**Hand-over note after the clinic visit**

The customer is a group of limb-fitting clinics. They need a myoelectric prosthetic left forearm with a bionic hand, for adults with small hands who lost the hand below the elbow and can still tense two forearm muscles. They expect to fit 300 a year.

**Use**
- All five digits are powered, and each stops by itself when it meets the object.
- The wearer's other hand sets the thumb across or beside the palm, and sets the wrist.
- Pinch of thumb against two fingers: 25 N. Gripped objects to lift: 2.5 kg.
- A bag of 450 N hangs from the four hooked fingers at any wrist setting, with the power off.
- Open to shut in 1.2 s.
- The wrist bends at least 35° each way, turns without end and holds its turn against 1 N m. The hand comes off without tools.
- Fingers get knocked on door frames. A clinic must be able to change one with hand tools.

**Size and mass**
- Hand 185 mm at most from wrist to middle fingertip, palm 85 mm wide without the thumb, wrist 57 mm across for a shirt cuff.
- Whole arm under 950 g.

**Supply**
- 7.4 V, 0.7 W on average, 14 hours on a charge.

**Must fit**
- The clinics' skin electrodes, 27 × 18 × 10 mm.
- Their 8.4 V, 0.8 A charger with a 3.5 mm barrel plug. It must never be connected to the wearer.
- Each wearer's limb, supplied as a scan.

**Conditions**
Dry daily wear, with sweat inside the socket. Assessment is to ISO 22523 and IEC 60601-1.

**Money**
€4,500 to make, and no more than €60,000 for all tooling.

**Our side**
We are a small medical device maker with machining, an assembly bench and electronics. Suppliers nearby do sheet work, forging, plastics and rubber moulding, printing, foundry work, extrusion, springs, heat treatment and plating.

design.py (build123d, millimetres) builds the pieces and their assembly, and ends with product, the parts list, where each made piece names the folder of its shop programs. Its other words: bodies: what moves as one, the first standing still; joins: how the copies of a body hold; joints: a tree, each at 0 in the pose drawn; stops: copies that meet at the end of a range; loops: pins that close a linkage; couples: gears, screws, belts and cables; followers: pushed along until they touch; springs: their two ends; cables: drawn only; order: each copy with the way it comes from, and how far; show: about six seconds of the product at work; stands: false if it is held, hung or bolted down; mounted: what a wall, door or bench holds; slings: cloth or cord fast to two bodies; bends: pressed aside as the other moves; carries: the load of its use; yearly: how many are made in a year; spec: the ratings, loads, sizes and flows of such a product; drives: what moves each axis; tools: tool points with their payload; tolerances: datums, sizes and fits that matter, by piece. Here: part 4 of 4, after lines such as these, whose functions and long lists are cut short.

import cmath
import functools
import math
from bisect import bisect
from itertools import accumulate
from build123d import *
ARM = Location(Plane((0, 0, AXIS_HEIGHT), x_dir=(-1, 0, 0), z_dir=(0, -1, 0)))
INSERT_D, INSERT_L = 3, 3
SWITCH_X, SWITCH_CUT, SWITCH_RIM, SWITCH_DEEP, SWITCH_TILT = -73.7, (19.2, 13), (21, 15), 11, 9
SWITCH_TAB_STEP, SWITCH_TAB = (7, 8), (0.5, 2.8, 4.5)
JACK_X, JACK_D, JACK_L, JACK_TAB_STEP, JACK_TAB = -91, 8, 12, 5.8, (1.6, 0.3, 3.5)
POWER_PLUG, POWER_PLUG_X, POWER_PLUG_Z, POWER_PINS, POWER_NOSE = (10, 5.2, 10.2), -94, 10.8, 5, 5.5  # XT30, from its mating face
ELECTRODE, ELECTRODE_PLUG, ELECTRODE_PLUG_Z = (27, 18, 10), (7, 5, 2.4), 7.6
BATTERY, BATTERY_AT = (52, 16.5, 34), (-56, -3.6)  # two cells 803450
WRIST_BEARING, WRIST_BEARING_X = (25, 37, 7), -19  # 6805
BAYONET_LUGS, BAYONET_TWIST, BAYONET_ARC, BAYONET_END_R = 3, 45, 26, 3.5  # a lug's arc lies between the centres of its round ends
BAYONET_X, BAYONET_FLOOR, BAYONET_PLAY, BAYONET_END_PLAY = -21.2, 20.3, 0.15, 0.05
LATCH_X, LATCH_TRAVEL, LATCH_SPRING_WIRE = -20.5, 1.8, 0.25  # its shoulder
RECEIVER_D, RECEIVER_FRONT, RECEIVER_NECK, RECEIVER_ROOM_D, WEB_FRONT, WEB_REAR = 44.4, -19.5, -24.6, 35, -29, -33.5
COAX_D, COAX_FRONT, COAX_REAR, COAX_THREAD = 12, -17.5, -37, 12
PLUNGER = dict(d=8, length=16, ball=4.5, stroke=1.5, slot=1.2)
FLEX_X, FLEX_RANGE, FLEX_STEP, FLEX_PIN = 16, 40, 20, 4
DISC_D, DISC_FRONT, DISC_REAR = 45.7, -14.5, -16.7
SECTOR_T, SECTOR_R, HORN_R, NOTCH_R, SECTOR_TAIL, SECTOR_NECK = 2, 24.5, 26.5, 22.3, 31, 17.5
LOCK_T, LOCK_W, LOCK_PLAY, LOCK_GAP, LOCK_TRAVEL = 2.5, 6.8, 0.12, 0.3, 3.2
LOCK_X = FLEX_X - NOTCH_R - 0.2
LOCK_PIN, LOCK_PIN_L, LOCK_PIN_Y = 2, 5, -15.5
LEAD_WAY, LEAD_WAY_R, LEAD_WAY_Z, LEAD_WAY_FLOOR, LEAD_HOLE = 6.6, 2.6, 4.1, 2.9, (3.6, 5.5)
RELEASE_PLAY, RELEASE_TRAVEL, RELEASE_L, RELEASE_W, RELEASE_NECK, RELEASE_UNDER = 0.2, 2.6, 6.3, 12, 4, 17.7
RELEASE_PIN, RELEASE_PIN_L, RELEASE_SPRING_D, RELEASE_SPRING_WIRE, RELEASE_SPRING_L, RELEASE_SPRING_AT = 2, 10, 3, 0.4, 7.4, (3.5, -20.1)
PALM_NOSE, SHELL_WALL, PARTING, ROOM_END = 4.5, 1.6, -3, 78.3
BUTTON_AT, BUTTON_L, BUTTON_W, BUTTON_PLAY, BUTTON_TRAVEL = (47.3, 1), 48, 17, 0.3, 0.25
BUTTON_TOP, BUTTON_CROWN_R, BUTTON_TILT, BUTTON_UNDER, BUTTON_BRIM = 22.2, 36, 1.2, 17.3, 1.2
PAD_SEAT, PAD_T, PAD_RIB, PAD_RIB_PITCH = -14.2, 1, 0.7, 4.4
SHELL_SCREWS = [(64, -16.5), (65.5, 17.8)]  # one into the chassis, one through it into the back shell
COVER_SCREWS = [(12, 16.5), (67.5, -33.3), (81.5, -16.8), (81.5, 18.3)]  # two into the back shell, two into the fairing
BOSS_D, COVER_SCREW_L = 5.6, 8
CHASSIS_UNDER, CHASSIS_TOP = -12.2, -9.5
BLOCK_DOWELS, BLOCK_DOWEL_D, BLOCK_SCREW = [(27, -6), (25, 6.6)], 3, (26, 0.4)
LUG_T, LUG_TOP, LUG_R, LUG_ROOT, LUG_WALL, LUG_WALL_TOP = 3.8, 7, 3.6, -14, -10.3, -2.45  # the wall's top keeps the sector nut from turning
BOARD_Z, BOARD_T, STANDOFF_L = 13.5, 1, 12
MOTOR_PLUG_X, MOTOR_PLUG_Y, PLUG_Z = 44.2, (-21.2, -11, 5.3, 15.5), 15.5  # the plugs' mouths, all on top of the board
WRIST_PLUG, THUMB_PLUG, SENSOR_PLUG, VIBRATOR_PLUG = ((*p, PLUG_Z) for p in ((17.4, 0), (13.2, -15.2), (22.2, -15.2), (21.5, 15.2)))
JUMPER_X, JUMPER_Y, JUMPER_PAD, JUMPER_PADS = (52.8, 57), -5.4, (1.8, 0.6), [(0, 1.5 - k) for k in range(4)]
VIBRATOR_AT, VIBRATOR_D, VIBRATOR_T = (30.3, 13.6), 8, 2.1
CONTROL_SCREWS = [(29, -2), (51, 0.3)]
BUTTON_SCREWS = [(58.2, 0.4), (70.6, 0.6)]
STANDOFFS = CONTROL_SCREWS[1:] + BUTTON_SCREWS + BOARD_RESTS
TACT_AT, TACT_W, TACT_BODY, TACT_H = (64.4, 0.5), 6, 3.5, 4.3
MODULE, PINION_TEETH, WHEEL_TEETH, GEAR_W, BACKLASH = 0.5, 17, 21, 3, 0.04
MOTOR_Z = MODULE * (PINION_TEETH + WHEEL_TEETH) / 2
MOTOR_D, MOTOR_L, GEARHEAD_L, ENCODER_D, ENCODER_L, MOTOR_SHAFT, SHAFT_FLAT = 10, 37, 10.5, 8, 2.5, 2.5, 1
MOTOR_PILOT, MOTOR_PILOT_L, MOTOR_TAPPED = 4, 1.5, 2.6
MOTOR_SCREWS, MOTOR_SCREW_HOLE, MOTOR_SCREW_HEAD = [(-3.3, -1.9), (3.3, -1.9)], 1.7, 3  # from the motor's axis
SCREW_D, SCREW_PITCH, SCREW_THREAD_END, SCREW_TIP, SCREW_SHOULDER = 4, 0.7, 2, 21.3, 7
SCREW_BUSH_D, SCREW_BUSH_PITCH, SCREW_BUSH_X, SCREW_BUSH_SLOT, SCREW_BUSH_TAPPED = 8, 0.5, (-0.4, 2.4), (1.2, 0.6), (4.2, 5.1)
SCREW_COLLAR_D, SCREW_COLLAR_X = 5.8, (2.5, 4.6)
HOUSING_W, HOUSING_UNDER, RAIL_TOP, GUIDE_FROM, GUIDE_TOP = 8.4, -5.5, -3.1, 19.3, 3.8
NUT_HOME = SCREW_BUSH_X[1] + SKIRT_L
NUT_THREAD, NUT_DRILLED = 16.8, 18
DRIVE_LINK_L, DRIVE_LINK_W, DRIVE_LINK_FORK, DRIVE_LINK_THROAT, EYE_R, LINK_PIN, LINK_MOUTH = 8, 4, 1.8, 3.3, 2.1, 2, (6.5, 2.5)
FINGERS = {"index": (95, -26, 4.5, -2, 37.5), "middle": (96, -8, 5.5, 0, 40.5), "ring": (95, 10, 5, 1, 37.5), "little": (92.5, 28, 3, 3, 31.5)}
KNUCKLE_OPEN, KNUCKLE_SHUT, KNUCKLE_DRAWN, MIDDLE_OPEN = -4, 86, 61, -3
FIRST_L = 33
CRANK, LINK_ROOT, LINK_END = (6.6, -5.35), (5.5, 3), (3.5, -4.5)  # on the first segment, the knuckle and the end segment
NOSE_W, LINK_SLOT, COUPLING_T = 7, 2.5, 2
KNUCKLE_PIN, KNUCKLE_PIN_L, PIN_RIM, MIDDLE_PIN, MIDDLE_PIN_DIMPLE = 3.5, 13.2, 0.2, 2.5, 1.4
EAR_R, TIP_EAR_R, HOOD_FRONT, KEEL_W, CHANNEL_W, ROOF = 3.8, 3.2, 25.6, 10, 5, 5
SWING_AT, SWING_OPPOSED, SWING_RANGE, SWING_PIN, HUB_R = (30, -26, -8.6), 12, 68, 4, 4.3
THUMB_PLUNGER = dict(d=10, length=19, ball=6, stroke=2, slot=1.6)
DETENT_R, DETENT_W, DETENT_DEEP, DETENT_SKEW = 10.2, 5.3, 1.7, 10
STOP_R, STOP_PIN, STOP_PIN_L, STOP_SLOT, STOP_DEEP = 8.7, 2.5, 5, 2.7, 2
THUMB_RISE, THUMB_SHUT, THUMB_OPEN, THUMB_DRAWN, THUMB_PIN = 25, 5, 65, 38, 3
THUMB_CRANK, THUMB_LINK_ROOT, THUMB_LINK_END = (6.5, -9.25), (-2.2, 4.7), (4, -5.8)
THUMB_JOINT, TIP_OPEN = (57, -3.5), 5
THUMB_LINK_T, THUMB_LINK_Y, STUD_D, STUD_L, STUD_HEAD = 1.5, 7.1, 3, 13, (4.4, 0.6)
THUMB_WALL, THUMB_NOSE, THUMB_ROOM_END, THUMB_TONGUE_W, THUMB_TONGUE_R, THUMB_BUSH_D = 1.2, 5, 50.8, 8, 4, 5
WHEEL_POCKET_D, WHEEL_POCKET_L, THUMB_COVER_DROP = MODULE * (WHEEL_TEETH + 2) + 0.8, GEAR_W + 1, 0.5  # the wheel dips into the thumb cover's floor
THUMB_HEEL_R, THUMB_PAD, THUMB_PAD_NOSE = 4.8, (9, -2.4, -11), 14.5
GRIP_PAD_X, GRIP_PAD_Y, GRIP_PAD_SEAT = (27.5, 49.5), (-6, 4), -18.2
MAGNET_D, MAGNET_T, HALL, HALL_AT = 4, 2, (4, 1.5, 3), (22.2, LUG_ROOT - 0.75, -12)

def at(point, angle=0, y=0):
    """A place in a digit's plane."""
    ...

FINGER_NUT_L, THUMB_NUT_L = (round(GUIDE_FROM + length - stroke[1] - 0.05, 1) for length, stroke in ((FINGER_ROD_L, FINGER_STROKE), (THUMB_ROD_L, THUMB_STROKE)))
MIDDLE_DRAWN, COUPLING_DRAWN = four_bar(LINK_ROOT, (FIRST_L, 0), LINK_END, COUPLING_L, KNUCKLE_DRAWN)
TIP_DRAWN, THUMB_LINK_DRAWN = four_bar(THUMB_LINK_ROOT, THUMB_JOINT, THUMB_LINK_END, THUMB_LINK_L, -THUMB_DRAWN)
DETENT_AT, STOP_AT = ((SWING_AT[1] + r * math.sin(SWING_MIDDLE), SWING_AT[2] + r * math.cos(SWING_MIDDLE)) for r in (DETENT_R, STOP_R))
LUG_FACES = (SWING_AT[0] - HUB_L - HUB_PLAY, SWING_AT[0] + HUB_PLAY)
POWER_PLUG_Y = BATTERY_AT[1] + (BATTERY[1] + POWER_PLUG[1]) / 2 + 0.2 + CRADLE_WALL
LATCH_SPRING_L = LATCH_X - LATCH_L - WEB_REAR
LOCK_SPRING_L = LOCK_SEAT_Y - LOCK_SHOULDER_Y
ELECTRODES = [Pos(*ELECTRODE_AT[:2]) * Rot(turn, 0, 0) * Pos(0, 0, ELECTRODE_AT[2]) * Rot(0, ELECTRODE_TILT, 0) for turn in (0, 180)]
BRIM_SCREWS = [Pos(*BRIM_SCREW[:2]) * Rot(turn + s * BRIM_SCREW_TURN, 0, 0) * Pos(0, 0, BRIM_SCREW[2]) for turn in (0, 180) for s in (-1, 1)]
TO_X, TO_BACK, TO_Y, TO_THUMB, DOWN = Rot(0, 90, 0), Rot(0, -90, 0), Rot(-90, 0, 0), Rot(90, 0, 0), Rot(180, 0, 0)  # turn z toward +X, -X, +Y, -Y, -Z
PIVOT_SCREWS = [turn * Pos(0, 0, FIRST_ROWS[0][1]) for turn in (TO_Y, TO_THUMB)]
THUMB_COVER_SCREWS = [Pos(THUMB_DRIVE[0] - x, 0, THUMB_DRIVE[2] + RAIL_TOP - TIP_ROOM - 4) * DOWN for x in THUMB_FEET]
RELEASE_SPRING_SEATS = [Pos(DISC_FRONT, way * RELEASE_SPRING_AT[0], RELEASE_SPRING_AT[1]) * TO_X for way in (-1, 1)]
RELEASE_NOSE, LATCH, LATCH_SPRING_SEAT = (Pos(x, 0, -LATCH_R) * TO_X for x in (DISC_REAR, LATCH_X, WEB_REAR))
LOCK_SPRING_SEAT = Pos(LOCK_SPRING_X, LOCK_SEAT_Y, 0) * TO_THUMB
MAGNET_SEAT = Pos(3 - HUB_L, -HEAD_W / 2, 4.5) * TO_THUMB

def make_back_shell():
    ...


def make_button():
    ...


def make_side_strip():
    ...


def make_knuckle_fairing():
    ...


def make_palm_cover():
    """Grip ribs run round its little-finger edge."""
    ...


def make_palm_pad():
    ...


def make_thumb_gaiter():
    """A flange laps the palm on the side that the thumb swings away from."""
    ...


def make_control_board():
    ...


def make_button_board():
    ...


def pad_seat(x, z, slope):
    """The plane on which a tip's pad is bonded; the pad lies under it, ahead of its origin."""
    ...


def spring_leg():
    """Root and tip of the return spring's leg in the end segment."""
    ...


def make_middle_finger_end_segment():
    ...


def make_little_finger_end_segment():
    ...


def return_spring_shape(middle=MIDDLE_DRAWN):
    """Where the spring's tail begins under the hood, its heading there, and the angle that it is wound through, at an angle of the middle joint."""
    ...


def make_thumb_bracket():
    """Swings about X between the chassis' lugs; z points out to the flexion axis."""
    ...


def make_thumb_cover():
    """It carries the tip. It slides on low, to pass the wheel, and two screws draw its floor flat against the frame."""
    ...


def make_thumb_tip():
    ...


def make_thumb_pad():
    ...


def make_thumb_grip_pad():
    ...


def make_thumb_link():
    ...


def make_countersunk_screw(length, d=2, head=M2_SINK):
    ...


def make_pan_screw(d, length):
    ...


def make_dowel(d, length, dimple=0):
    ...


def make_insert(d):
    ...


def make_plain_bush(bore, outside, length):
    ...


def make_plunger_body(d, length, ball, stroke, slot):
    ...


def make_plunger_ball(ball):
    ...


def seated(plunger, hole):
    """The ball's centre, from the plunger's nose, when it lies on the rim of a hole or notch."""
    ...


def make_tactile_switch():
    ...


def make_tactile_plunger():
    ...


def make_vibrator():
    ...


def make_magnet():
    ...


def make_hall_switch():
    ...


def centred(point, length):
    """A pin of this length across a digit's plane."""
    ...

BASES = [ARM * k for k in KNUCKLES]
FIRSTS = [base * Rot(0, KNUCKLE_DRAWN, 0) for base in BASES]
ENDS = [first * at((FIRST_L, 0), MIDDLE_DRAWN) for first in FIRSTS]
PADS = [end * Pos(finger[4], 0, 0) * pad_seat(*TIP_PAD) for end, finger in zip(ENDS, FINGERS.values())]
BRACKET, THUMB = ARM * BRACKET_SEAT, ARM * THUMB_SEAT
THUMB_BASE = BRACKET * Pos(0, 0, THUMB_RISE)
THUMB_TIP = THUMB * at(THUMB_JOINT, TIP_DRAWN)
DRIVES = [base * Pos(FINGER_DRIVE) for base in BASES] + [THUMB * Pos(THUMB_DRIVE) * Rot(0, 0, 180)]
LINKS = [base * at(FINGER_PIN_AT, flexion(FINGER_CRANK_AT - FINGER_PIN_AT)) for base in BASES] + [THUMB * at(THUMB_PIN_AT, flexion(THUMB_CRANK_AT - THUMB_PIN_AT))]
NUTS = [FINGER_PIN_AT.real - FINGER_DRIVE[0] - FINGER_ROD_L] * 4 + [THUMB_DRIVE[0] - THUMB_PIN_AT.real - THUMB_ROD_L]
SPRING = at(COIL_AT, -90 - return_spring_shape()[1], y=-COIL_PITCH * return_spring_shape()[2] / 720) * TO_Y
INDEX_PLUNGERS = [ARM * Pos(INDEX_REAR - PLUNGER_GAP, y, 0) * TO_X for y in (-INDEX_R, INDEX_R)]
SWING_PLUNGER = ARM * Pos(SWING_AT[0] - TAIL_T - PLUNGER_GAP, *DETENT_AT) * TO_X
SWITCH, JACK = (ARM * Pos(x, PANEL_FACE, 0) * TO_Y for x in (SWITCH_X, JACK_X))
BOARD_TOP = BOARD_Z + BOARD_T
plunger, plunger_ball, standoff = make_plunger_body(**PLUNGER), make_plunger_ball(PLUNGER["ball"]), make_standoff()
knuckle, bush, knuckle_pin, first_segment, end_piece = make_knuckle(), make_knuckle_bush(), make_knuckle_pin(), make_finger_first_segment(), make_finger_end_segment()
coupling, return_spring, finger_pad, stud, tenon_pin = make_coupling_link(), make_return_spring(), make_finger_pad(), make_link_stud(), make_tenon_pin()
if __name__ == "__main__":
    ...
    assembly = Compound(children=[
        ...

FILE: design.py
        *[p * at(LINK_ROOT, COUPLING_DRAWN, COUPLING_T / 2) * TO_THUMB * coupling for p in BASES],  # Coupling link
        *[p * first_segment for p in FIRSTS],  # Finger first segment
        *[p * TO_Y * knuckle_pin for p in FIRSTS],  # Knuckle pin
        *[p * q * make_countersunk_screw(6) for p in FIRSTS for q in PIVOT_SCREWS],  # Pivot screw
        *[p * centred((FIRST_L, 0), 12) * make_dowel(MIDDLE_PIN, 12, MIDDLE_PIN_DIMPLE) for p in FIRSTS],  # Middle pin
        *[p * SPRING * return_spring for p in ENDS],  # Return spring
        *[p * end_piece for p in ENDS[::2]],  # Finger end segment

        ENDS[1] * make_middle_finger_end_segment(),  # Middle finger end segment-1
        ENDS[3] * make_little_finger_end_segment(),  # Little finger end segment-1
        *[p * centred(LINK_END, 8) * make_dowel(LINK_PIN, 8) for p in ENDS],  # Link end pin
        *[p * finger_pad for p in PADS],  # Finger pad
        BRACKET * make_thumb_bracket(),  # Thumb bracket-1
        BRACKET * MAGNET_SEAT * Pos(0, 0, -MAGNET_T) * make_magnet(),  # Swing magnet-1
        ARM * Pos(HALL_AT) * make_hall_switch(),  # Swing sensor-1
        ARM * Pos(*VIBRATOR_AT, CHASSIS_TOP) * make_vibrator(),  # Vibrator-1
        ARM * Pos(LUG_FACES[0] - LUG_T, *SWING_AT[1:]) * TO_X * make_dowel(SWING_PIN, 18),  # Swing shaft-1
        ARM * Pos(SWING_AT[0] - STOP_DEEP + 0.2, *STOP_AT) * TO_X * make_dowel(STOP_PIN, STOP_PIN_L),  # Swing stop pin-1
        SWING_PLUNGER * make_plunger_body(**THUMB_PLUNGER),  # Swing plunger-1
        SWING_PLUNGER * seated(THUMB_PLUNGER, DETENT_W) * make_plunger_ball(THUMB_PLUNGER["ball"]),  # Swing ball-1
        THUMB * centred((0, 0), 14) * make_dowel(THUMB_PIN, 14),  # Thumb pin-1
        THUMB * make_thumb_cover(),  # Thumb cover-1
        *[THUMB * p * make_countersunk_screw(4) for p in THUMB_COVER_SCREWS],  # Thumb cover screw
        THUMB * centred(THUMB_JOINT, THUMB_TONGUE_W) * make_plain_bush(THUMB_PIN, THUMB_BUSH_D, THUMB_TONGUE_W),  # Thumb tip bush-1
        THUMB * Pos(0, 0, GRIP_PAD_SEAT) * make_thumb_grip_pad(),  # Thumb grip pad-1
        THUMB_BASE * at(THUMB_LINK_ROOT, THUMB_LINK_DRAWN, -THUMB_LINK_Y) * TO_THUMB * make_thumb_link(),  # Thumb link-1
        *[p * at(q, y=-THUMB_LINK_Y - THUMB_LINK_T - 0.1) * TO_THUMB * stud for p, q in ((THUMB_BASE, THUMB_LINK_ROOT), (THUMB_TIP, THUMB_LINK_END))],  # Link stud
        THUMB_TIP * make_thumb_tip(),  # Thumb tip-1
        THUMB_TIP * centred((0, 0), 14) * make_dowel(THUMB_PIN, 14),  # Thumb tip pin-1
        THUMB_TIP * pad_seat(*THUMB_PAD) * make_thumb_pad(),  # Thumb pad-1
        *[ARM * Pos(*p, BOARD_Z - STANDOFF_L) * standoff for p in STANDOFFS],  # Standoff
        ARM * Pos(0, 0, BOARD_Z) * make_control_board(),  # Control board-1
        ARM * Pos(0, 0, BOARD_Z) * make_button_board(),  # Button board-1
        *[ARM * Pos(*p, BOARD_TOP) * make_pan_screw(2, 4) for p in CONTROL_SCREWS + BUTTON_SCREWS],  # Board screw
        ARM * Pos(*TACT_AT, BOARD_TOP) * make_tactile_switch(),  # Tactile switch-1
        ARM * Pos(*TACT_AT, BOARD_TOP) * make_tactile_plunger(),  # Tactile plunger-1
        ARM * make_button(),  # Button-1
        ARM * make_back_shell(),  # Back shell-1
        ARM * make_side_strip(),  # Side strip-1
        ARM * make_knuckle_fairing(),  # Knuckle fairing-1
        ARM * make_palm_cover(),  # Palm cover-1
        *[ARM * Pos(*p, z) * DOWN * make_insert(2) for points, z in ((SHELL_SCREWS[1:], CHASSIS_TOP), (COVER_SCREWS, PARTING)) for p in points],  # Shell insert
        *[ARM * Pos(*p, z) * DOWN * make_countersunk_screw(COVER_SCREW_L) for points, z in ((SHELL_SCREWS[1:], PAD_SEAT), (COVER_SCREWS, PARTING + INSERT_L - COVER_SCREW_L)) for p in points],  # Shell screw
        ARM * Pos(*SHELL_SCREWS[0], PAD_SEAT) * DOWN * make_countersunk_screw(6),  # Palm screw-1
        ARM * Pos(0, 0, PAD_SEAT) * make_palm_pad(),  # Palm pad-1
        ARM * make_thumb_gaiter(),  # Thumb gaiter-1
    ])


# The product

def spot(place, *point):
    return list((place * Pos(*point) if point else place).position)


def way(place, *direction):
    return list(((place * Pos(*direction)).position - place.position).normalized())


def copies(piece, count, first=1):
    return [f"{piece}-{k}" for k in range(first, first + count)]


def hinge(name, on, moves, place, limits=None, axis=(0, 1, 0), **more):
    return {"name": name, "type": "hinge", "on": on, "moves": moves, "at": spot(place), "axis": way(place, *axis), **({"range": limits} if limits else {}), **more}


def slide(name, on, moves, place, limits, axis, **more):
    return hinge(name, on, moves, place, limits, axis, **more) | {"type": "slide"}


def put(names, place=None, direction=None, travel=0, **more):
    return {"put": [names] if isinstance(names, str) else names, **({"from": way(place, *direction), "travel": travel} if travel else {}), **more}


def moves(place, *legs):
    return [[round(travel * v, 3) for v in way(place, *direction)] for direction, travel in legs]


def group(name, *steps):
    return {"group": name, "steps": list(steps)}


def thread(male, d, pitch, start, end):
    return {"male": male, "d": d, "pitch": pitch, "from": list(start), "to": list(end)}


def cable(d, finish, *points):
    """points: body, place, position and direction there."""
    return {"d": d, "finish": finish, "through": [[body, spot(place, *p), way(place, *heading)] for body, place, p, heading in points]}


def service_loop(body, place, radius, turn, rise):
    """Points of a cable that winds about a place's z, from its x."""
    return [(body, place * Rot(0, 0, turn * k / 4), (radius, 0, rise * k / 4), (0, radius * math.radians(turn), rise)) for k in range(5)]


FORE, AFT, ULNAR, RADIAL, BACK, PALMAR = (1, 0, 0), (-1, 0, 0), (0, 1, 0), (0, -1, 0), (0, 0, 1), (0, 0, -1)
SATIN, GLOSS, SILVER, RUBBER, BLACK_ANODISED = "#262322 plastic", "#0e0d0d paint", "silver paint", "black rubber", "black anodised aluminium"
MADE = [
    ("PA12", SATIN, ["Forearm shell", "Outer socket", "Switch panel", "Collar", "Lock button", "Release slide", "Wrist plate", "Back shell", "Palm cover", "Thumb cover"]),
    ("PA12", GLOSS, ["Button", "Knuckle fairing", "Finger end segment", "Middle finger end segment", "Little finger end segment", "Thumb tip"]),
    ("PA12", SILVER, ["Socket band", "Panel bezel"]),
    ("PA12", "#d9d4c8 plastic", ["Inner socket", "Battery cradle"]),
    ("rubber NBR", RUBBER, ["Finger pad", "Thumb pad", "Thumb grip pad", "Palm pad"]),
    ("rubber NBR", "#9a9c9e plastic", ["Side strip"]),
    ("silicone", "grey plastic", ["Electrode gasket"]),
    ("rubber CR", RUBBER, ["Thumb gaiter"]),  # a bellows grade, 40 Shore A
    ("aluminium 7075-T6", "aluminium", ["Receiver", "Coupling ring", "Chassis", "Drive housing", "Thumb frame"]),
    ("aluminium 7075-T6", BLACK_ANODISED, ["Wrist body"]),
    ("aluminium A356", "polished aluminium", ["Knuckle"]),  # both castings are aged to T6 at the foundry
    ("aluminium A356", "aluminium", ["Finger first segment"]),
    ("stainless steel 303", "stainless steel", ["Lead screw", "Screw collar", "Knuckle pin", "Tenon pin", "Latch pin"]),
    ("stainless steel 420", "stainless steel", ["Index ring", "Thumb bracket"]),
    ("stainless steel 304", "stainless steel", ["Thumb link", "Lock spring", "Release spring", "Latch spring"]),
    ("stainless spring steel 301", "stainless steel", ["Return spring", "Coupling link", "Lock plate", "Flexion sector"]),
    ("phosphor bronze", "nickel", ["Finger pushrod", "Thumb pushrod"]),
    ("phosphor bronze", "bronze", ["Knuckle bush", "Screw bush", "Link stud"]),
    ("brass C360", "brass", ["Pinion", "Drive link"]),
    ("FR4", "green plastic", ["Control board", "Button board"]),
]
STANDARD = {  # screws that go into metal get a drop of thread-locker
    "ISO10642 M2x4": ["Thumb cover screw", "Short drive screw", "Knuckle screw"], "ISO10642 M2x6": ["Panel screw", "Cradle screw", "Drive screw", "Palm screw", "Pivot screw", "Collar screw"],
    "ISO10642 M2x8": ["Index ring screw", "Shell screw"], "ISO7045 M2x4": ["Board screw"], "ISO7380 M3x5": ["Brim screw"], "ISO7380 M3x22": ["Sector screw"], "ISO4032 M3": ["Sector nut"],
    "INSERT M2x3": ["Panel insert", "Shell insert", "Collar insert"], "INSERT M3x3": ["Brim insert"],
    "BEARING 6805": ["Wrist bearing inner ring", "Wrist bearing outer ring"], "MAGNET 4x2": ["Swing magnet"],
}
HARDENED_PINS = {"Pushrod pin": (LINK_PIN, 4), "Crank pin": (LINK_PIN, KEEL_W), "Swing stop pin": (STOP_PIN, STOP_PIN_L), "Middle pin": (MIDDLE_PIN, 12), "Thumb pin": (THUMB_PIN, 14),
                 "Link root pin": (LINK_PIN, 6), "Flexion pin": (FLEX_PIN, 18), "Swing shaft": (SWING_PIN, 18), "Lock stop pin": (LOCK_PIN, LOCK_PIN_L), "Sector dowel": (BLOCK_DOWEL_D, 18)}
KNURLED_PINS = {"Link end pin": (LINK_PIN, 8), "Thumb tip pin": (THUMB_PIN, 14), "Release pin": (RELEASE_PIN, RELEASE_PIN_L)}
GEAR_MOTOR = "coreless DC gear motor 10 mm, 7.4 V, 16:1 planetary gearhead, 1250 rpm, 0.07 N m peak at 1.54 A, with two-channel magnetic encoder and suppression capacitor"
THRUST = "miniature thrust ball bearing F4-9M, 4 x 9 x 4, grooved races, 640 N static"
COAX = "four-contact coaxial slip ring connector for quick-disconnect wrists, with leads, 12 V 10 A"
ROCKER = "snap-in rocker switch 21 x 15, 2-pole changeover, 12 V 10 A"
BARREL = "charging jack for a 3.5 mm barrel plug, with M8 nut, 12 V 1 A"
TACTILE = "surface-mount tact switch, 6 mm square, 4.3 high, 3.5 N"
DETENT = "heavy-spring ball detent M8, 16 long, 36 to 60 N, with locking patch"
THUMB_DETENT = "heavy-spring ball detent M10, 19 long, 57 to 104 N, with locking patch"
UNITS = {  # name as sold, material, finish, grams, threads
    "Gear motor": (GEAR_MOTOR, "steel", "nickel", 15, *(thread(False, 1.6, 0.35, (0, *p), (MOTOR_TAPPED, *p)) for p in MOTOR_SCREWS)),
    "Motor encoder": (GEAR_MOTOR, "pa6", "black plastic", 0.6), "Motor shaft": (GEAR_MOTOR, "hardened steel", "steel", 0.3),
    "Coaxial plug": (COAX, "pa6", "black plastic", 3, thread(True, COAX_THREAD, 1, (WEB_REAR, 0, 0), (WEB_FRONT, 0, 0))), "Coaxial socket": (COAX, "pa6", "brass", 1.5),
    "Electrode": ("active myoelectric sensor 27 x 18 x 10, 5 to 19 V, 90 to 450 Hz, with keyed socket", "abs", "#c9b49a plastic", 4.4),
    "Electrode plug": ("keyed three-pole plug of the electrode's lead", "pa66", "grey plastic", 0.1),
    "Power plug": ("keyed power plug XT30U-M, 15 A", "pa66", "yellow plastic", 0.7), "Power socket": ("keyed power socket XT30U-F, 15 A", "pa66", "yellow plastic", 1),
    "Charging fuse": ("axial fuse 2.4 x 7, 1 A", "epoxy", "green plastic", 0.1), "Charging diode": ("axial Schottky diode 1N5817, 20 V 1 A", "epoxy", "black plastic", 0.1),
    "Thrust bearing shaft washer": (THRUST, "hardened steel", "steel", 0.42), "Thrust bearing housing washer": (THRUST, "hardened steel", "steel", 0.8),
    "Thumb tip bush": ("oiled sintered bronze bush 3 x 5 x 8", "bronze", "bronze", 0.7),
    "Knuckle dowel": ("slotted spring pin ISO 8752 2 x 10, heavy duty, stainless", "stainless steel", "stainless steel", 0.146),
    "Battery": ("lithium polymer battery pack 2S 803450, 7.4 V 1.5 Ah, with protection board, balancer, thermistor and 10 A fuse", "lithium polymer", "#b3261e plastic", 60),
    "Power switch": (ROCKER, "pa66", "black plastic", 1.4), "Power rocker": (ROCKER, "pa66", "black plastic", 0.5),
    "Charging socket": (BARREL, "pa6, glass-filled", "black plastic", 1, thread(True, JACK_D, 0.75, (0, 0, -JACK_L), (0, 0, 0))),
    "Charging socket nut": (BARREL, "brass, nickel-plated", "nickel", 0.62, thread(False, JACK_D, 0.75, (0, 0, -2), (0, 0, 0))),
    "Index plunger": (DETENT, "mild steel", "blackened steel", 4.79, thread(True, 8, 1.25, (0, 0, -PLUNGER["length"]), (0, 0, 0))),
    "Index ball": (DETENT, "hardened steel", "hardened steel", 0.372),
    "Swing plunger": (THUMB_DETENT, "mild steel", "blackened steel", 8.6, thread(True, 10, 1.5, (0, 0, -THUMB_PLUNGER["length"]), (0, 0, 0))),
    "Swing ball": (THUMB_DETENT, "hardened steel", "hardened steel", 0.88),
    "Wrist plate screw": ("thread-forming grub screw for plastics 1.6 x 4, hexagon socket", "stainless steel", "stainless steel", 0.05, thread(True, 1.6, -0.35, (0, 0, 0), (0, 0, -4))),
    "Motor screw": ("countersunk screw M1.6 x 5, head 3, hexagon socket, A2-70", "stainless steel", "stainless steel", 0.08, thread(True, 1.6, 0.35, (0, 0, -0.7), (0, 0, -5))),
    "Vibrator": ("sealed coin vibrator 8 x 2.1, 3 V 80 mA, self-adhesive, with lead and plug", "steel", "nickel", 0.6),
    "Swing sensor": ("Hall sensor TO-92S, 3.3 V, with lead and plug", "epoxy", "black plastic", 0.04),
    "Standoff": ("male-female hexagon standoff M2 x 12 + 3, 4 across flats, aluminium", "aluminium", "aluminium", 0.43,
                 thread(True, 2, 0.4, (0, 0, 0), (0, 0, -3)), thread(False, 2, 0.4, (0, 0, STANDOFF_L), (0, 0, STANDOFF_L - 5))),
    "Tactile switch": (TACTILE, "pa6", "black plastic", 0.25), "Tactile plunger": (TACTILE, "pom", "grey plastic", 0.025),
}
UNITS |= {name: (sold.format(d, length), "hardened steel", "steel", round(0.00613 * d * d * length, 2))
          for sold, pins in (("hardened dowel pin {} m6 x {}, C1, ISO 8734", HARDENED_PINS), ("knurled hinge pin {} x {}, case-hardened, nickel-plated", KNURLED_PINS)) for name, (d, length) in pins.items()}
pieces = {name: {"folder": name.lower().replace(" ", "_"), "material": material, "finish": finish} for material, finish, names in MADE for name in names}
pieces |= {name: {"bought": size} for size, names in STANDARD.items() for name in names}
pieces |= {name: {"bought": sold, "material": material, "finish": finish, "grams": grams, "threads": threads} for name, (sold, material, finish, grams, *threads) in UNITS.items()}
pieces["Lead screw"]["threads"] = [thread(True, SCREW_D, SCREW_PITCH, (SCREW_THREAD_END, 0, 0), (SCREW_TIP, 0, 0))]
pieces["Screw collar"]["threads"] = [thread(False, SCREW_D, SCREW_PITCH, *((x, 0, 0) for x in SCREW_COLLAR_X))]
pieces["Screw bush"]["threads"] = [thread(True, SCREW_BUSH_D, SCREW_BUSH_PITCH, *((x, 0, 0) for x in SCREW_BUSH_X))]
pieces["Drive housing"]["threads"] = pieces["Thumb frame"]["threads"] = [thread(False, SCREW_BUSH_D, SCREW_BUSH_PITCH, *((x, 0, 0) for x in SCREW_BUSH_X))]
pieces["Finger pushrod"]["threads"] = pieces["Thumb pushrod"]["threads"] = [thread(False, SCREW_D, SCREW_PITCH, (0, 0, 0), (NUT_THREAD, 0, 0))]

bodies = {
    "forearm": ["Forearm shell-1"],
    "bayonet": ["Coupling ring-1", "Wrist bearing outer ring-1"], "latch": ["Latch pin-1"],
    "wrist": ["Wrist body-1", "Wrist bearing inner ring-1", "Coaxial socket-1", "Index ring-1", *copies("Index ring screw", 4), "Flexion pin-1", "Lock spring-1", "Lock stop pin-1",
              "Collar-1", *copies("Collar insert", 3), *copies("Collar screw", 3), *copies("Release spring", 2)],
    "release": ["Release slide-1", "Release pin-1"], "lock": ["Lock plate-1", "Lock button-1"], "rocker": ["Power rocker-1"], "button": ["Button-1", "Tactile plunger-1"],
    "index ball 1": ["Index ball-1"], "index ball 2": ["Index ball-2"], "swing ball": ["Swing ball-1"],
    "palm": ["Chassis-1", *copies("Flexion sector", 2), *copies("Sector dowel", 2), "Sector screw-1", "Sector nut-1", "Wrist plate-1", "Wrist plate screw-1", *copies("Drive screw", 6),
             *copies("Short drive screw", 2), "Swing shaft-1", "Swing stop pin-1", "Swing plunger-1", "Swing sensor-1", "Vibrator-1", *copies("Standoff", len(STANDOFFS)), "Control board-1", "Button board-1",
             *copies("Board screw", 4), "Tactile switch-1", "Back shell-1", "Side strip-1", "Knuckle fairing-1", "Palm cover-1", *copies("Shell insert", 5), *copies("Shell screw", 5),
             "Palm screw-1", "Palm pad-1"],
    "thumb bracket": ["Thumb bracket-1", "Swing magnet-1", "Link stud-1"],
    "thumb": ["Thumb pin-1", "Thumb cover-1", *copies("Thumb cover screw", 2), "Thumb tip bush-1", "Thumb grip pad-1", "Thumb gaiter-1"],
    "thumb tip": ["Thumb tip-1", "Thumb tip pin-1", "Thumb pad-1", "Link stud-2"], "thumb coupling": ["Thumb link-1"],
}
joins = [
    ["Socket band-1", "Forearm shell-1", "glue"], ["Outer socket-1", "Socket band-1", "glue"], ["Panel bezel-1", "Forearm shell-1", "glue"], ["Receiver-1", "Forearm shell-1", "glue"],
    *([f"Brim insert-{k}", "Inner socket-1", "press"] for k in range(1, 5)),  # all inserts are knurled and set hot
    *([f"Panel insert-{k}", "Forearm shell-1", "press"] for k in (1, 2)),
    *([f"Electrode gasket-{k}", "Inner socket-1", "press"] for k in (1, 2)), *([f"Electrode-{k}", f"Electrode gasket-{k}", "press"] for k in (1, 2)),
    ["Power switch-1", "Switch panel-1", "snap"], ["Battery-1", "Battery cradle-1", "snap"], *([f"Electrode plug-{k}", f"Electrode-{k}", "press"] for k in (1, 2)),
    *([f"Power plug-{k}", "Battery cradle-1", "snap"] for k in (1, 2)), *([f"Power socket-{k}", f"Power plug-{k}", "press"] for k in (1, 2)),
    *([part, tab, "solder"] for part in ("Charging fuse-1", "Charging diode-1") for tab in ("Charging socket-1", "Power switch-1")), ["Lock stop pin-1", "Wrist body-1", "press"],
    *([insert, "Collar-1", "press"] for insert in copies("Collar insert", 3)), ["Release pin-1", "Release slide-1", "press"],
    ["Wrist bearing inner ring-1", "Wrist body-1", "press"], ["Coaxial socket-1", "Wrist body-1", "press"], ["Flexion pin-1", "Wrist body-1", "press"], ["Lock button-1", "Lock plate-1", "glue"],
    *([pin, "Chassis-1", "press"] for pin in (*copies("Sector dowel", 2), "Swing shaft-1", "Swing stop pin-1")), ["Swing sensor-1", "Chassis-1", "glue"], ["Vibrator-1", "Chassis-1", "glue"],
    *([f"Shell insert-{k}", "Back shell-1" if k < 4 else "Knuckle fairing-1", "press"] for k in range(1, 6)), ["Tactile switch-1", "Button board-1", "solder"],
    ["Side strip-1", "Back shell-1", "glue"], ["Palm pad-1", "Palm cover-1", "glue"],
    ["Thumb gaiter-1", "Palm cover-1", "glue"], ["Thumb gaiter-1", "Thumb cover-1", "glue"], ["Thumb grip pad-1", "Thumb cover-1", "glue"], ["Thumb tip bush-1", "Thumb cover-1", "press"],
    ["Swing magnet-1", "Thumb bracket-1", "glue"], ["Link stud-1", "Thumb bracket-1", "glue"], ["Link stud-2", "Thumb tip-1", "glue"], ["Thumb pin-1", "Thumb frame-1", "press"],
    ["Thumb tip pin-1", "Thumb tip-1", "press"], ["Thumb pad-1", "Thumb tip-1", "glue"],
]
joints = [
    hinge("bayonet twist", "forearm", "bayonet", ARM * Pos(BAYONET_X, 0, 0), [-BAYONET_TWIST, 0], FORE, after={"hand release": RELEASE_TRAVEL}, holds_by=["Latch pin-1", "Coupling ring-1"]),
    slide("bayonet latch", "forearm", "latch", ARM * LATCH, [0, LATCH_TRAVEL], PALMAR),
    hinge("wrist rotation", "bayonet", "wrist", ARM * Pos(WRIST_BEARING_X, 0, 0), axis=FORE, holds_by=["Index ball-1", "Index ring-1"]),
    *(slide(f"index plunger {k}", "forearm", f"index ball {k}", p, [0, PLUNGER["stroke"]], PALMAR) for k, p in enumerate(INDEX_PLUNGERS, 1)),
    slide("hand release", "wrist", "release", ARM * RELEASE_NOSE, [0, RELEASE_TRAVEL], PALMAR),
    slide("flexion lock", "wrist", "lock", ARM * Pos(LOCK_X - LOCK_W / 2, 0, 0), [0, LOCK_TRAVEL], ULNAR),  # its guide is greased
    hinge("wrist flexion", "wrist", "palm", ARM * Pos(FLEX_X, 0, 0), [-FLEX_RANGE, FLEX_RANGE], after={"flexion lock": LOCK_TRAVEL}, holds_by=["Lock plate-1", "Flexion sector-1"]),
    hinge("power switch", "forearm", "rocker", SWITCH * Pos(0, 0, 0.5), [-2 * SWITCH_TILT, 0]),
    slide("program button", "palm", "button", ARM * Pos(*TACT_AT, BUTTON_UNDER), [0, BUTTON_TRAVEL], PALMAR),
    hinge("thumb swing", "palm", "thumb bracket", BRACKET, [0, SWING_RANGE], AFT, holds_by=["Swing ball-1", "Thumb bracket-1"]),
    slide("swing plunger", "palm", "swing ball", SWING_PLUNGER, [0, THUMB_PLUNGER["stroke"]], PALMAR),
    hinge("thumb flexion", "thumb bracket", "thumb", THUMB, [THUMB_DRAWN - THUMB_OPEN, THUMB_DRAWN - THUMB_SHUT],
          after={"wrist flexion": 0, "index knuckle": -KNUCKLE_DRAWN, "middle knuckle": -KNUCKLE_DRAWN}),  # the two fingers open first; the wrist may stand at any angle
    hinge("thumb tip joint", "thumb", "thumb tip", THUMB_TIP),
    hinge("thumb coupling pivot", "thumb bracket", "thumb coupling", THUMB_BASE * at(THUMB_LINK_ROOT, y=-THUMB_LINK_Y)),
]
loops = [{"between": ["thumb coupling", "thumb tip"], "at": spot(THUMB_TIP * at(THUMB_LINK_END, y=-THUMB_LINK_Y)), "axis": way(THUMB, *ULNAR)}]
stops = [*({"joint": "thumb swing", "at": end, "between": ["Thumb bracket-1", "Swing stop pin-1"]} for end in (0, SWING_RANGE)),
         {"joint": "flexion lock", "at": 0, "between": ["Lock plate-1", "Lock stop pin-1"]}, {"joint": "flexion lock", "at": LOCK_TRAVEL, "between": ["Lock plate-1", "Collar-1"]},
         {"joint": "hand release", "at": 0, "between": ["Release slide-1", "Collar-1"]}, {"joint": "hand release", "at": RELEASE_TRAVEL, "between": ["Release slide-1", "Wrist body-1"]}]
springs = [{"copy": copy, "from": [fixed, spot(ARM * seat)], "to": [moving, spot(ARM * seat, 0, 0, length)]} for copy, fixed, moving, seat, length in (
    ("Lock spring-1", "wrist", "lock", LOCK_SPRING_SEAT, LOCK_SPRING_L), ("Latch spring-1", "forearm", "latch", LATCH_SPRING_SEAT, LATCH_SPRING_L),
    *((f"Release spring-{k}", "wrist", "release", seat, RELEASE_SPRING_L) for k, seat in enumerate(RELEASE_SPRING_SEATS, 1)))]
couples, drives, drive_steps, finger_steps = [], [], {}, []

for k, (digit, drive, link, nut) in enumerate(zip([*FINGERS, "thumb"], DRIVES, LINKS, NUTS), 1):
    carrier, frame, rod, crank, axis = (("thumb", "Thumb frame-1", "Thumb pushrod-1", "thumb bracket", "thumb flexion") if digit == "thumb" else
                                        ("palm", f"Drive housing-{k}", f"Finger pushrod-{k}", f"{digit} first", f"{digit} knuckle"))
    gear_motor, bearing = [f"Gear motor-{k}", f"Motor encoder-{k}", f"Motor shaft-{k}"], [f"Thrust bearing housing washer-{k}", f"Thrust bearing shaft washer-{k}"]
    bodies[carrier] += [frame, *gear_motor[:2], bearing[0], f"Screw bush-{k}", *copies("Motor screw", 2, 2 * k - 1)]
    bodies |= {f"{digit} rod": [rod], f"{digit} screw": [f"Lead screw-{k}", bearing[1], f"Screw collar-{k}"], f"{digit} pinion": [gear_motor[2], f"Pinion-{k}"],
               f"{digit} drive link": [f"Drive link-{k}", f"Pushrod pin-{k}", f"Crank pin-{k}"]}
    joins += [[f"Pinion-{k}", gear_motor[2], "glue"], [f"Pushrod pin-{k}", f"Drive link-{k}", "press"], [f"Crank pin-{k}", f"Drive link-{k}", "press"],
              [f"Screw bush-{k}", frame, "glue"], [f"Screw collar-{k}", f"Lead screw-{k}", "glue"]]  # thread-locker
    ends = [round(x - nut, 2) for x in (NUT_HOME, GUIDE_FROM - (THUMB_NUT_L if digit == "thumb" else FINGER_NUT_L))]
    stops += [{"joint": f"{digit} pushrod", "at": end, "between": [rod, stop]} for end, stop in zip(ends, (f"Screw bush-{k}", frame))]
    joints += [slide(f"{digit} pushrod", carrier, f"{digit} rod", drive, ends, FORE),
               hinge(f"{digit} link pivot", f"{digit} rod", f"{digit} drive link", link),
               hinge(f"{digit} lead screw", carrier, f"{digit} screw", drive, axis=FORE),
               hinge(f"{digit} motor", carrier, f"{digit} pinion", drive * Pos(0, 0, MOTOR_Z), axis=FORE)]
    loops.append({"between": [crank, f"{digit} drive link"], "at": spot(link, DRIVE_LINK_L, 0, 0), "axis": way(link, *ULNAR)})
    couples += [{"follows": f"{digit} lead screw", "drive": f"{digit} pushrod", "ratio": -360 / SCREW_PITCH, "between": [f"Lead screw-{k}", rod]},
                {"follows": f"{digit} motor", "drive": f"{digit} lead screw", "ratio": -WHEEL_TEETH / PINION_TEETH, "between": [f"Pinion-{k}", f"Lead screw-{k}"]}]
    # Gears, screw, nut and guide run in molybdenum grease (friction 0.12), and the screw still locks itself: 0.027 and 0.07 N m at the gearhead give 85 and 220 N
    # on the pushrod, on a lever of 6.8 to 8.6 mm in a finger (7.7 on average, 6.9 in the fist) and 9.3 to 11.2 mm in the thumb; a tenth is lost in the pins.
    rated, peak, speed = (0.8, 2.1, 57) if digit == "thumb" else (0.54, 1.45, 86)
    drives.append({"joint": axis, "by": [gear_motor[0], gear_motor[2]], "rated": rated, "peak": peak, "speed": speed})
    drive_steps[digit] = [
        put(frame), put(rod, drive, AFT, 55), put(f"Screw bush-{k}", drive, AFT, 8), put(f"Screw collar-{k}", drive, BACK, 12), put(bearing, drive, AFT, 5), put(f"Lead screw-{k}", drive, AFT, 27),
        put(gear_motor, drive, BACK, 20), put(copies("Motor screw", 2, 2 * k - 1), drive, AFT, 10), put(f"Pinion-{k}", drive, AFT, 6),
        put(f"Drive link-{k}", drive, FORE, 8), put(f"Pushrod pin-{k}", link, ULNAR, 12)]

END_SEGMENTS = ["Finger end segment-1", "Middle finger end segment-1", "Finger end segment-2", "Little finger end segment-1"]
for k, (digit, base, first, end, pad, tip) in enumerate(zip(FINGERS, BASES, FIRSTS, ENDS, PADS, END_SEGMENTS), 1):
    segment, cap = f"Finger first segment-{k}", f"Knuckle-{k}"
    bodies["palm"] += [cap, f"Knuckle bush-{k}", f"Knuckle dowel-{k}", f"Tenon pin-{k}", *copies("Knuckle screw", 2, 2 * k - 1), f"Link root pin-{k}"]
    bodies |= {f"{digit} first": [segment, f"Knuckle pin-{k}", *copies("Pivot screw", 2, 2 * k - 1), f"Middle pin-{k}"],
               f"{digit} end": [tip, f"Link end pin-{k}", f"Finger pad-{k}", f"Return spring-{k}"], f"{digit} coupling": [f"Coupling link-{k}"]}
    joins += [[f"Knuckle bush-{k}", cap, "press"], [f"Knuckle dowel-{k}", cap, "press"], [f"Knuckle dowel-{k}", f"Drive housing-{k}", "press"], [f"Link root pin-{k}", cap, "press"],
              [f"Middle pin-{k}", segment, "press"], [f"Link end pin-{k}", tip, "press"], [f"Finger pad-{k}", tip, "glue"]]
    joints += [hinge(f"{digit} knuckle", "palm", f"{digit} first", base, [KNUCKLE_OPEN - KNUCKLE_DRAWN, KNUCKLE_SHUT - KNUCKLE_DRAWN]),
               hinge(f"{digit} middle joint", f"{digit} first", f"{digit} end", end), hinge(f"{digit} coupling pivot", "palm", f"{digit} coupling", base * at(LINK_ROOT))]
    loops.append({"between": [f"{digit} coupling", f"{digit} end"], "at": spot(end * at(LINK_END)), "axis": way(base, *ULNAR)})
    stops.append({"joint": f"{digit} knuckle", "at": KNUCKLE_OPEN - KNUCKLE_DRAWN, "between": [segment, cap]})
    springs.append({"copy": f"Return spring-{k}", "from": [f"{digit} first", spot(end * at(return_spring_shape()[0], y=-1.5))], "to": [f"{digit} end", spot(end * at(spring_leg()[1], y=1.5))]})
    finger_steps += [
        group(f"{digit} module", *drive_steps[digit],
              group(f"{digit} finger", put(cap), put(f"Knuckle bush-{k}", base, RADIAL, 13), put(f"Coupling link-{k}", base, FORE, 8), put(f"Link root pin-{k}", base, ULNAR, 10),
                    put(segment, first, (1, 0, 1), 25), put(f"Knuckle pin-{k}", base, RADIAL, 16), put(f"Pivot screw-{2 * k - 1}", base, ULNAR, 7), put(f"Pivot screw-{2 * k}", base, RADIAL, 7),
                    group(f"{digit} tip", put(tip), put(f"Finger pad-{k}", pad, PALMAR, 6), put(f"Return spring-{k}", end, AFT, 16)),
                    put(f"@{digit} tip", first, FORE, 18), put(f"Link end pin-{k}", base, ULNAR, 12), put(f"Middle pin-{k}", base, ULNAR, 14)),
              put(f"@{digit} finger", base, FORE, 15), put(f"Knuckle dowel-{k}", base, ULNAR, 13), put(f"Tenon pin-{k}", base, ULNAR, 13),
              put(f"Knuckle screw-{2 * k - 1}", base, ULNAR, 5), put(f"Knuckle screw-{2 * k}", base, RADIAL, 5), put(f"Crank pin-{k}", base, ULNAR, 13)),
        # For a repair, back shell, fairing and boards come off and the thumb is swung aside; the module's two screws are undone through the palm pad, and it lifts out with its finger.
        put(f"@{digit} module", ARM, BACK, 70), put(copies("Drive screw", 2, 2 * k - 1) if k < 4 else copies("Short drive screw", 2), ARM, PALMAR, 7)]

hand_steps = [
    put("Wrist body-1"),
    group("grip", put("Collar-1"), put(copies("Collar insert", 3), ARM, AFT, 8), group("slider", put("Release slide-1"), put("Release pin-1", ARM, AFT, 8)), put("@slider", ARM, AFT, 18),
          put(copies("Release spring", 2), ARM, AFT, 14)),
    put("@grip", ARM, FORE, 42), put(copies("Collar screw", 3), ARM, AFT, 18), put("Lock spring-1", path=moves(ARM, (RADIAL, 2), (FORE, 38))),
    group("lock key", put("Lock plate-1"), put("Lock button-1", ARM, RADIAL, 5)), put("@lock key", ARM, RADIAL, 48), put("Lock stop pin-1", ARM, AFT, 16), put("Coupling ring-1", ARM, AFT, 12),
    put(["Wrist bearing inner ring-1", "Wrist bearing outer ring-1"], ARM, AFT, 10), put("Coaxial socket-1", ARM, AFT, 10),
    put("Index ring-1", ARM, AFT, 5), put(copies("Index ring screw", 4), ARM, AFT, 10), put(copies("Flexion sector", 2), ARM, FORE, 35), put("Flexion pin-1", ARM, ULNAR, 20),
    put("Wrist plate-1", ARM, FORE, 35), put("Wrist plate screw-1", ARM, BACK, 10),
    group("frame", put("Chassis-1"), group("swing", put("Thumb bracket-1"), put("Swing magnet-1", BRACKET, RADIAL, 4)), put("@swing", BRACKET, BACK, 20),
          put("Swing shaft-1", ARM, AFT, 20), put("Swing stop pin-1", ARM, FORE, 10), put(["Swing plunger-1", "Swing ball-1"], ARM, AFT, 12), put(["Swing sensor-1", "Vibrator-1"], ARM, BACK, 25)),
    put("@frame", ARM, FORE, 25), put(copies("Sector dowel", 2), ARM, ULNAR, 20), put("Sector nut-1", ARM, BACK, 20), put("Sector screw-1", ARM, ULNAR, 23),
    put(copies("Standoff", len(STANDOFFS)), ARM, BACK, 6), *finger_steps,
    group("fairing", put("Knuckle fairing-1"), put(copies("Shell insert", 2, 4), ARM, PALMAR, 5)), put("@fairing", ARM, BACK, 25),
    put("Palm cover-1", path=moves(ARM, (PALMAR, 30), (AFT, 16), (PALMAR, 40))), put(copies("Shell screw", 2, 4), ARM, PALMAR, 16), put("Palm screw-1", ARM, PALMAR, 7), put("Palm pad-1", ARM, PALMAR, 4),
    group("thumb module", *drive_steps["thumb"], put("Thumb cover-1", path=moves(THUMB, (PALMAR, THUMB_COVER_DROP), (FORE, 42))), put(copies("Thumb cover screw", 2), THUMB, PALMAR, 6),
          put("Thumb tip bush-1", THUMB, ULNAR, 14), put("Thumb grip pad-1", THUMB, PALMAR, 4),
          group("thumb end", put("Thumb tip-1"), put("Thumb pad-1", THUMB_TIP * pad_seat(*THUMB_PAD), PALMAR, 8)), put("@thumb end", THUMB, FORE, 12), put("Thumb tip pin-1", THUMB, ULNAR, 16),
          put("Thumb link-1", THUMB_BASE * Rot(0, THUMB_LINK_DRAWN, 0), AFT, 55), put("Link stud-2", THUMB, RADIAL, 15)),
    put("@thumb module", BRACKET, BACK, 25), put("Thumb pin-1", THUMB, ULNAR, 16), put("Crank pin-5", THUMB, ULNAR, 12), put("Link stud-1", THUMB, RADIAL, 15),
    # All eight leads are plugged in from above, once the control board is screwed down.
    put("Control board-1", ARM, BACK, 12), group("switch board", put("Button board-1"), put(["Tactile switch-1", "Tactile plunger-1"], ARM, BACK, 4)), put("@switch board", ARM, BACK, 12),
    put(copies("Board screw", 4), ARM, BACK, 6),
    group("back", put("Back shell-1"), put(copies("Shell insert", 3), ARM, PALMAR, 5), put("Side strip-1", ARM, ULNAR, 5), put("Button-1", ARM, PALMAR, 35)),
    put("@back", ARM, BACK, 35), put(copies("Shell screw", 3), ARM, PALMAR, 50),
    put("Thumb gaiter-1", THUMB, FORE, 110),
]
order = [
    put("Forearm shell-1"), put(copies("Panel insert", 2), ARM, ULNAR, 8), put("Panel bezel-1", ARM, ULNAR, 25), put("Socket band-1", ARM, (-1, 0.03, 0), 110), put("Outer socket-1", ARM, AFT, 80),
    group("coupling", put("Receiver-1"), put("Coaxial plug-1", ARM, AFT, 18), *(put([f"Index plunger-{k}", f"Index ball-{k}"], ARM, AFT, 8) for k in (1, 2)),
          put("Latch pin-1", ARM, AFT, 18), put("Latch spring-1", ARM, AFT, 12), put("Battery cradle-1", ARM, AFT, 15), put(copies("Cradle screw", 2), ARM, AFT, 8), put("Power plug-2", path=moves(ARM, (ULNAR, 8), (AFT, 30)))),
    put("@coupling", ARM, FORE, 95), put("Battery-1", ARM, AFT, 200),
    group("panel", put("Switch panel-1"), put(["Power switch-1", "Power rocker-1"], ARM, ULNAR, 22), put("Charging socket-1", ARM, ULNAR, 22), put("Charging socket nut-1", ARM, RADIAL, 18),
          put(["Charging fuse-1", "Charging diode-1"], ARM, RADIAL, 5)),
    # The panel's two leads are plugged in through its window.
    put("Power plug-1", path=moves(ARM, (ULNAR, 6.8), (PALMAR, POWER_PLUG_Z), (ULNAR, 20))),
    *(put(f"Power socket-{k}", path=moves(ARM, (AFT, POWER_NOSE + 0.5), (inward, POWER_PLUG_Z), (ULNAR, 7), (FORE, 20), (ULNAR, 20))) for k, inward in ((1, PALMAR), (2, BACK))),
    put("@panel", ARM, ULNAR, 25), put(copies("Panel screw", 2), ARM, ULNAR, 8),
    group("liner", put("Inner socket-1"), *(put(f"Brim insert-{k}", ARM * p, BACK, 5) for k, p in enumerate(BRIM_SCREWS, 1)),
          *(put(f"{piece}-{k}", ARM * p, BACK, 12) for k, p in enumerate(ELECTRODES, 1) for piece in ("Electrode gasket", "Electrode")),
          *(put(f"Electrode plug-{k}", ARM * p, FORE, 6) for k, p in enumerate(ELECTRODES, 1))),
    put("@liner", ARM, (-1, 0.02, 0), 115), *(put(f"Brim screw-{k}", ARM * p, BACK, 8) for k, p in enumerate(BRIM_SCREWS, 1)),
    group("hand", *hand_steps), put("@hand", ARM, FORE, 15, turn={"at": spot(ARM), "axis": way(ARM, *FORE), "angle": -BAYONET_TWIST}, aside={"Latch pin-1": moves(ARM, (AFT, LATCH_TRAVEL))[0]}),
]

# Rails: 7.4 V from the two-cell pack, 8 A at most (five motors at their limit of 1.54 A), on AWG 20 through the XT30 plugs, the 10 A switch and the 10 A coaxial coupling,
# then on two AWG 22 wires and two contacts a pole to the control board; 3.3 V, 60 mA, from the board's regulator.
# The switch throws both of the pack's poles either to the hand and electrodes or to the charging socket, so the 8.4 V 0.8 A charger is never joined to the skin;
# a 1 A fuse guards that socket, and a diode keeps its pin dead.
# Motors: one bridge of a DRV8411 each, with a shunt to the controller's converter; a lead of six AWG 28 cores carries motor, encoder supply and the encoder's two channels, which tell the direction.
# At switch-on each drive creeps open at 0.4 A until its nut lies flat on the guide; from there on the controller counts, and halts short of both stops.
# Electrodes: 7.4 V on two leads of the coaxial plug; their open and close signals cross on its two inner contacts. Swing sensor: three-core lead to an input.
# Vibrator: the sixth bridge. Button and sounder: flat jumper. There are no brakes (the screws lock themselves) and no stop button: the power switch cuts all drives.
PACK_X, PACK_REAR, PLUG_FRONT, PLUG_REAR = BATTERY_AT[0], BATTERY_AT[0] - BATTERY[0], POWER_PLUG_X + POWER_PLUG[0], POWER_PLUG_X - POWER_PLUG[0] + 1
POWER_WIRE, WRIST_WIRE, SIGNAL_WIRE, MOTOR_LEAD, ELECTRODE_LEAD = 1.5, 1.1, 0.7, 1.9, 1.2
WRIST_BIGHT = [(17, 6.8, 0, BACK), (14.3, 9.6, 0.2, AFT), (11.3, 12.5, 0.7, BACK), (14.3, PLUG_Z, 1, FORE), (WRIST_PLUG[0], PLUG_Z, 1, FORE)]  # x, z, spread toward the plug's pitch, direction
cables = []
for colour, s in (("red plastic", 1), ("black plastic", -1)):
    y, z, tab = POWER_PLUG_Y, POWER_PLUG_Z - s * POWER_PINS / 2, s * (SWITCH_TAB_STEP[1] - SWITCH_TAB[1]) / 2
    low = z - 2 * POWER_PLUG_Z
    cables += [cable(POWER_WIRE, colour, *(("forearm", ARM, *p) for p in points)) for points in (
        [((PACK_REAR, BATTERY_AT[1], z), AFT), ((-122, BATTERY_AT[1], z), AFT), ((-128, 2.5, z), ULNAR), ((-122, y, z), FORE), ((PLUG_REAR, y, z), FORE)],  # pack to its plug
        [((PLUG_FRONT, y, z), FORE), ((-57, 9.5, 12.4 - s), FORE), ((-50.8 - s, 10, 6.2), PALMAR), ((-57, 11, s), AFT), ((-68, 11, s), AFT), ((SWITCH_X, 11, tab), (-1, 0, 0.6 * s))],  # on to the switch; the bights let the panel lift off
        [((SWITCH_X + SWITCH_TAB_STEP[0], y, tab), (-1, 0, -0.6 * s)), ((-72, y, s), AFT), ((-104, y, s), AFT), ((-116, y, 3.2 + 2.5 * s), AFT), ((-123.4 - 2.5 * s, y, -4.2), PALMAR), ((-116, y, low - 0.8), FORE), ((PLUG_REAR, y, low), FORE)],
        [((PLUG_FRONT, y, low), FORE), ((PACK_X - 1, y, low), FORE), ((COAX_REAR, 3, -1.5 * s), FORE)])]  # the coaxial plug's own tail
cables += [cable(ELECTRODE_LEAD, "grey plastic", ("forearm", ARM * place, ((ELECTRODE[0] + ELECTRODE_PLUG[0]) / 2, 0, ELECTRODE_PLUG_Z), FORE), ("forearm", ARM, (-144, 2, 21 * s), (1, -0.5, -0.2 * s)),
                 *service_loop("forearm", ARM * Pos(-125, -8 + 0.7 * s, 4 * s) * Rot(90 * s, 0, 0) * Rot(0, 0, 90), 13, -360, -1.4),  # lets the inner socket come out as far as the electrodes' plugs
                 ("forearm", ARM, (-106, -5, 19.8 * s), FORE), ("forearm", ARM, (PACK_X - 2, -7.6, 19.3 * s), FORE), ("forearm", ARM, (PACK_X + 8, -7.8, 13 * s), (0.5, 0, -s)), ("forearm", ARM, (COAX_REAR, -3, 3 * s), FORE))
           for place, s in zip(ELECTRODES, (1, -1))]
cables += [cable(MOTOR_LEAD, "white plastic", ("palm", drive, (MOTOR_L - ENCODER_L, 4.2 * s, MOTOR_Z + 2.7), (-1, 0.4 * s, 0.3)), ("palm", drive, (MOTOR_L - 9, 4.9 * s, MOTOR_Z + 3.6), AFT),
                 ("palm", drive, (x, 5 * s, MOTOR_Z + 3.6), AFT), ("palm", ARM, (MOTOR_PLUG_X, y, PLUG_Z), AFT))  # each ends on top of the board, ahead of the gears
           for drive, s, x, y in zip(DRIVES, (1, -1, -1, -1), (15, 14, 14, 20), MOTOR_PLUG_Y)]
for s, supply in ((1, "red plastic"), (-1, "black plastic")):  # the wrist's six wires are bedded in silicone in the disc's hole and the post's groove, and rise in an S that rolls as the wrist flexes
    for k, (d, colour, y, z, lane) in enumerate(((SIGNAL_WIRE, "grey plastic", 0.4, -1.2, 0.4), (WRIST_WIRE, supply, 1, -0.5, 1.4), (WRIST_WIRE, supply, 1, 0.65, 2.55))):
        cables.append(cable(d, colour, *(("wrist", ARM, (x, s * y, LEAD_WAY_Z + z), FORE) for x in (COAX_FRONT, DISC_FRONT)), *(("wrist", ARM, (x, s * lane, LEAD_WAY_FLOOR + 0.6), FORE) for x in (-9.5, 6)),
                            ("wrist", ARM, (10.5, s * lane, LEAD_WAY_FLOOR + 0.9), (1, 0, 0.12)), *(("palm", ARM, (x, s * (lane + fan * (1 + 2 * k - lane)), z), heading) for x, z, fan, heading in WRIST_BIGHT)))
cables += [
    cable(MOTOR_LEAD, "white plastic", ("thumb", DRIVES[4], (MOTOR_L - 1.2, 0, MOTOR_Z + ENCODER_D / 2), (0.2, 0, 1)), ("thumb bracket", BRACKET, (-2, 0, 33.8), AFT), ("thumb bracket", BRACKET, (-7.9, 0, 28.5), (-0.15, 0, -1)),
          ("thumb bracket", BRACKET, (-10.5, 0, 15), (-0.3, 0, -1)), ("palm", ARM, (14.6, -25.6, -11), (-0.2, -0.3, 1)), ("palm", ARM, (14, -28, -1), BACK), ("palm", ARM, THUMB_PLUG, ULNAR)),
    cable(0.9, "grey plastic", ("palm", ARM * Pos(HALL_AT), (0, 0, HALL[2]), BACK), ("palm", ARM * Pos(HALL_AT), (0, 0.2, 13), BACK),
          ("palm", ARM * Pos(SENSOR_PLUG), (0, -4.5, -4), BACK), ("palm", ARM, SENSOR_PLUG, ULNAR)),
    cable(0.9, "red plastic", ("palm", ARM * Pos(*VIBRATOR_AT, CHASSIS_TOP), (-VIBRATOR_D / 2, 0, 1), AFT), ("palm", ARM, (*VIBRATOR_PLUG[:2], -1), BACK),
          ("palm", ARM * Pos(VIBRATOR_PLUG), (0, 4.5, -4), BACK), ("palm", ARM, VIBRATOR_PLUG, RADIAL)),
    cable(0.3, "#c98a2b plastic", *(("palm", ARM, (x, JUMPER_Y, BOARD_TOP + 0.2), (1, 0, rise)) for x, rise in zip(JUMPER_X, (0.4, -0.4)))),
]


def pose(seconds, fingers, thumb, turn=0, lock=0, flex=0, swing=0, **single):
    knuckles = {f"{digit} knuckle": single.get(digit, fingers) - KNUCKLE_DRAWN for digit in FINGERS}
    return {"move": knuckles | {"thumb flexion": THUMB_DRAWN - thumb, "thumb swing": swing, "wrist rotation": turn, "flexion lock": lock, "wrist flexion": flex}, "seconds": seconds}


product = {
    "name": "Myoelectric prosthetic forearm with five-motor bionic hand",
    "yearly": 300,  # of this size, side and wrist
    "pieces": pieces, "bodies": bodies, "joins": joins, "joints": joints, "stops": stops, "loops": loops, "couples": couples, "springs": springs, "drives": drives,
    "followers": [{"joint": "bayonet latch", "between": ["Latch pin-1", "Release pin-1", "Coupling ring-1"], "toward": -1}, {"joint": "swing plunger", "between": ["Swing ball-1", "Thumb bracket-1"], "toward": -1},
                  *({"joint": f"index plunger {k}", "between": [f"Index ball-{k}", "Index ring-1"], "toward": -1} for k in (1, 2))],
    "slings": [["Thumb gaiter-1", "palm", "thumb"]],  # a bellows that is fast to both, and folds and stretches between them
    "bends": [["Thumb gaiter-1", "Thumb bracket-1"]],
    "tools": [{"on": pad, "at": spot(place, 10, 0, -3), "payload_kg": 0.5} for pad, place in zip([*copies("Finger pad", 4), "Thumb pad-1"], [*PADS, THUMB_TIP * pad_seat(*THUMB_PAD)])],  # 2.5 kg held by the tips
    "cables": cables,
    "order": order,
    "show": [pose(0.9, 0, 60, turn=-90),
             pose(0.9, 84, 26, turn=-90, index=41, middle=42),
             pose(0.9, 5, 50, turn=-90, lock=LOCK_TRAVEL),
             pose(0.6, 5, 45, turn=-90, lock=LOCK_TRAVEL, flex=FLEX_RANGE, swing=SWING_RANGE),
             pose(1, 84, 15, lock=LOCK_TRAVEL, flex=-FLEX_STEP, swing=SWING_RANGE),
             pose(0.9, 84, THUMB_DRAWN, lock=LOCK_TRAVEL, swing=SWING_RANGE, index=0),
             pose(0.8, KNUCKLE_DRAWN, THUMB_DRAWN)],
    "stands": False, "mounted": ["Inner socket-1"],
    "carries": [{"on": copies("Finger first segment", 4), "newtons": 450, "way": way(ARM, *FORE)}],  # a bag in the hook grip
    "tolerances": {piece: {"features": [{"at": [x - FLEX_X, z, SECTOR_T / 2] if piece == "Flexion sector" else [x, 0, z], "position": 0.04} for x, z in BLOCK_DOWELS]}
                   for piece in ("Flexion sector", "Chassis")},  # the two jigs' bushes are bored as a pair
    "spec": {"grams": 840, "volts": 7.4, "watts": 0.7, "run_hours": 14},
}
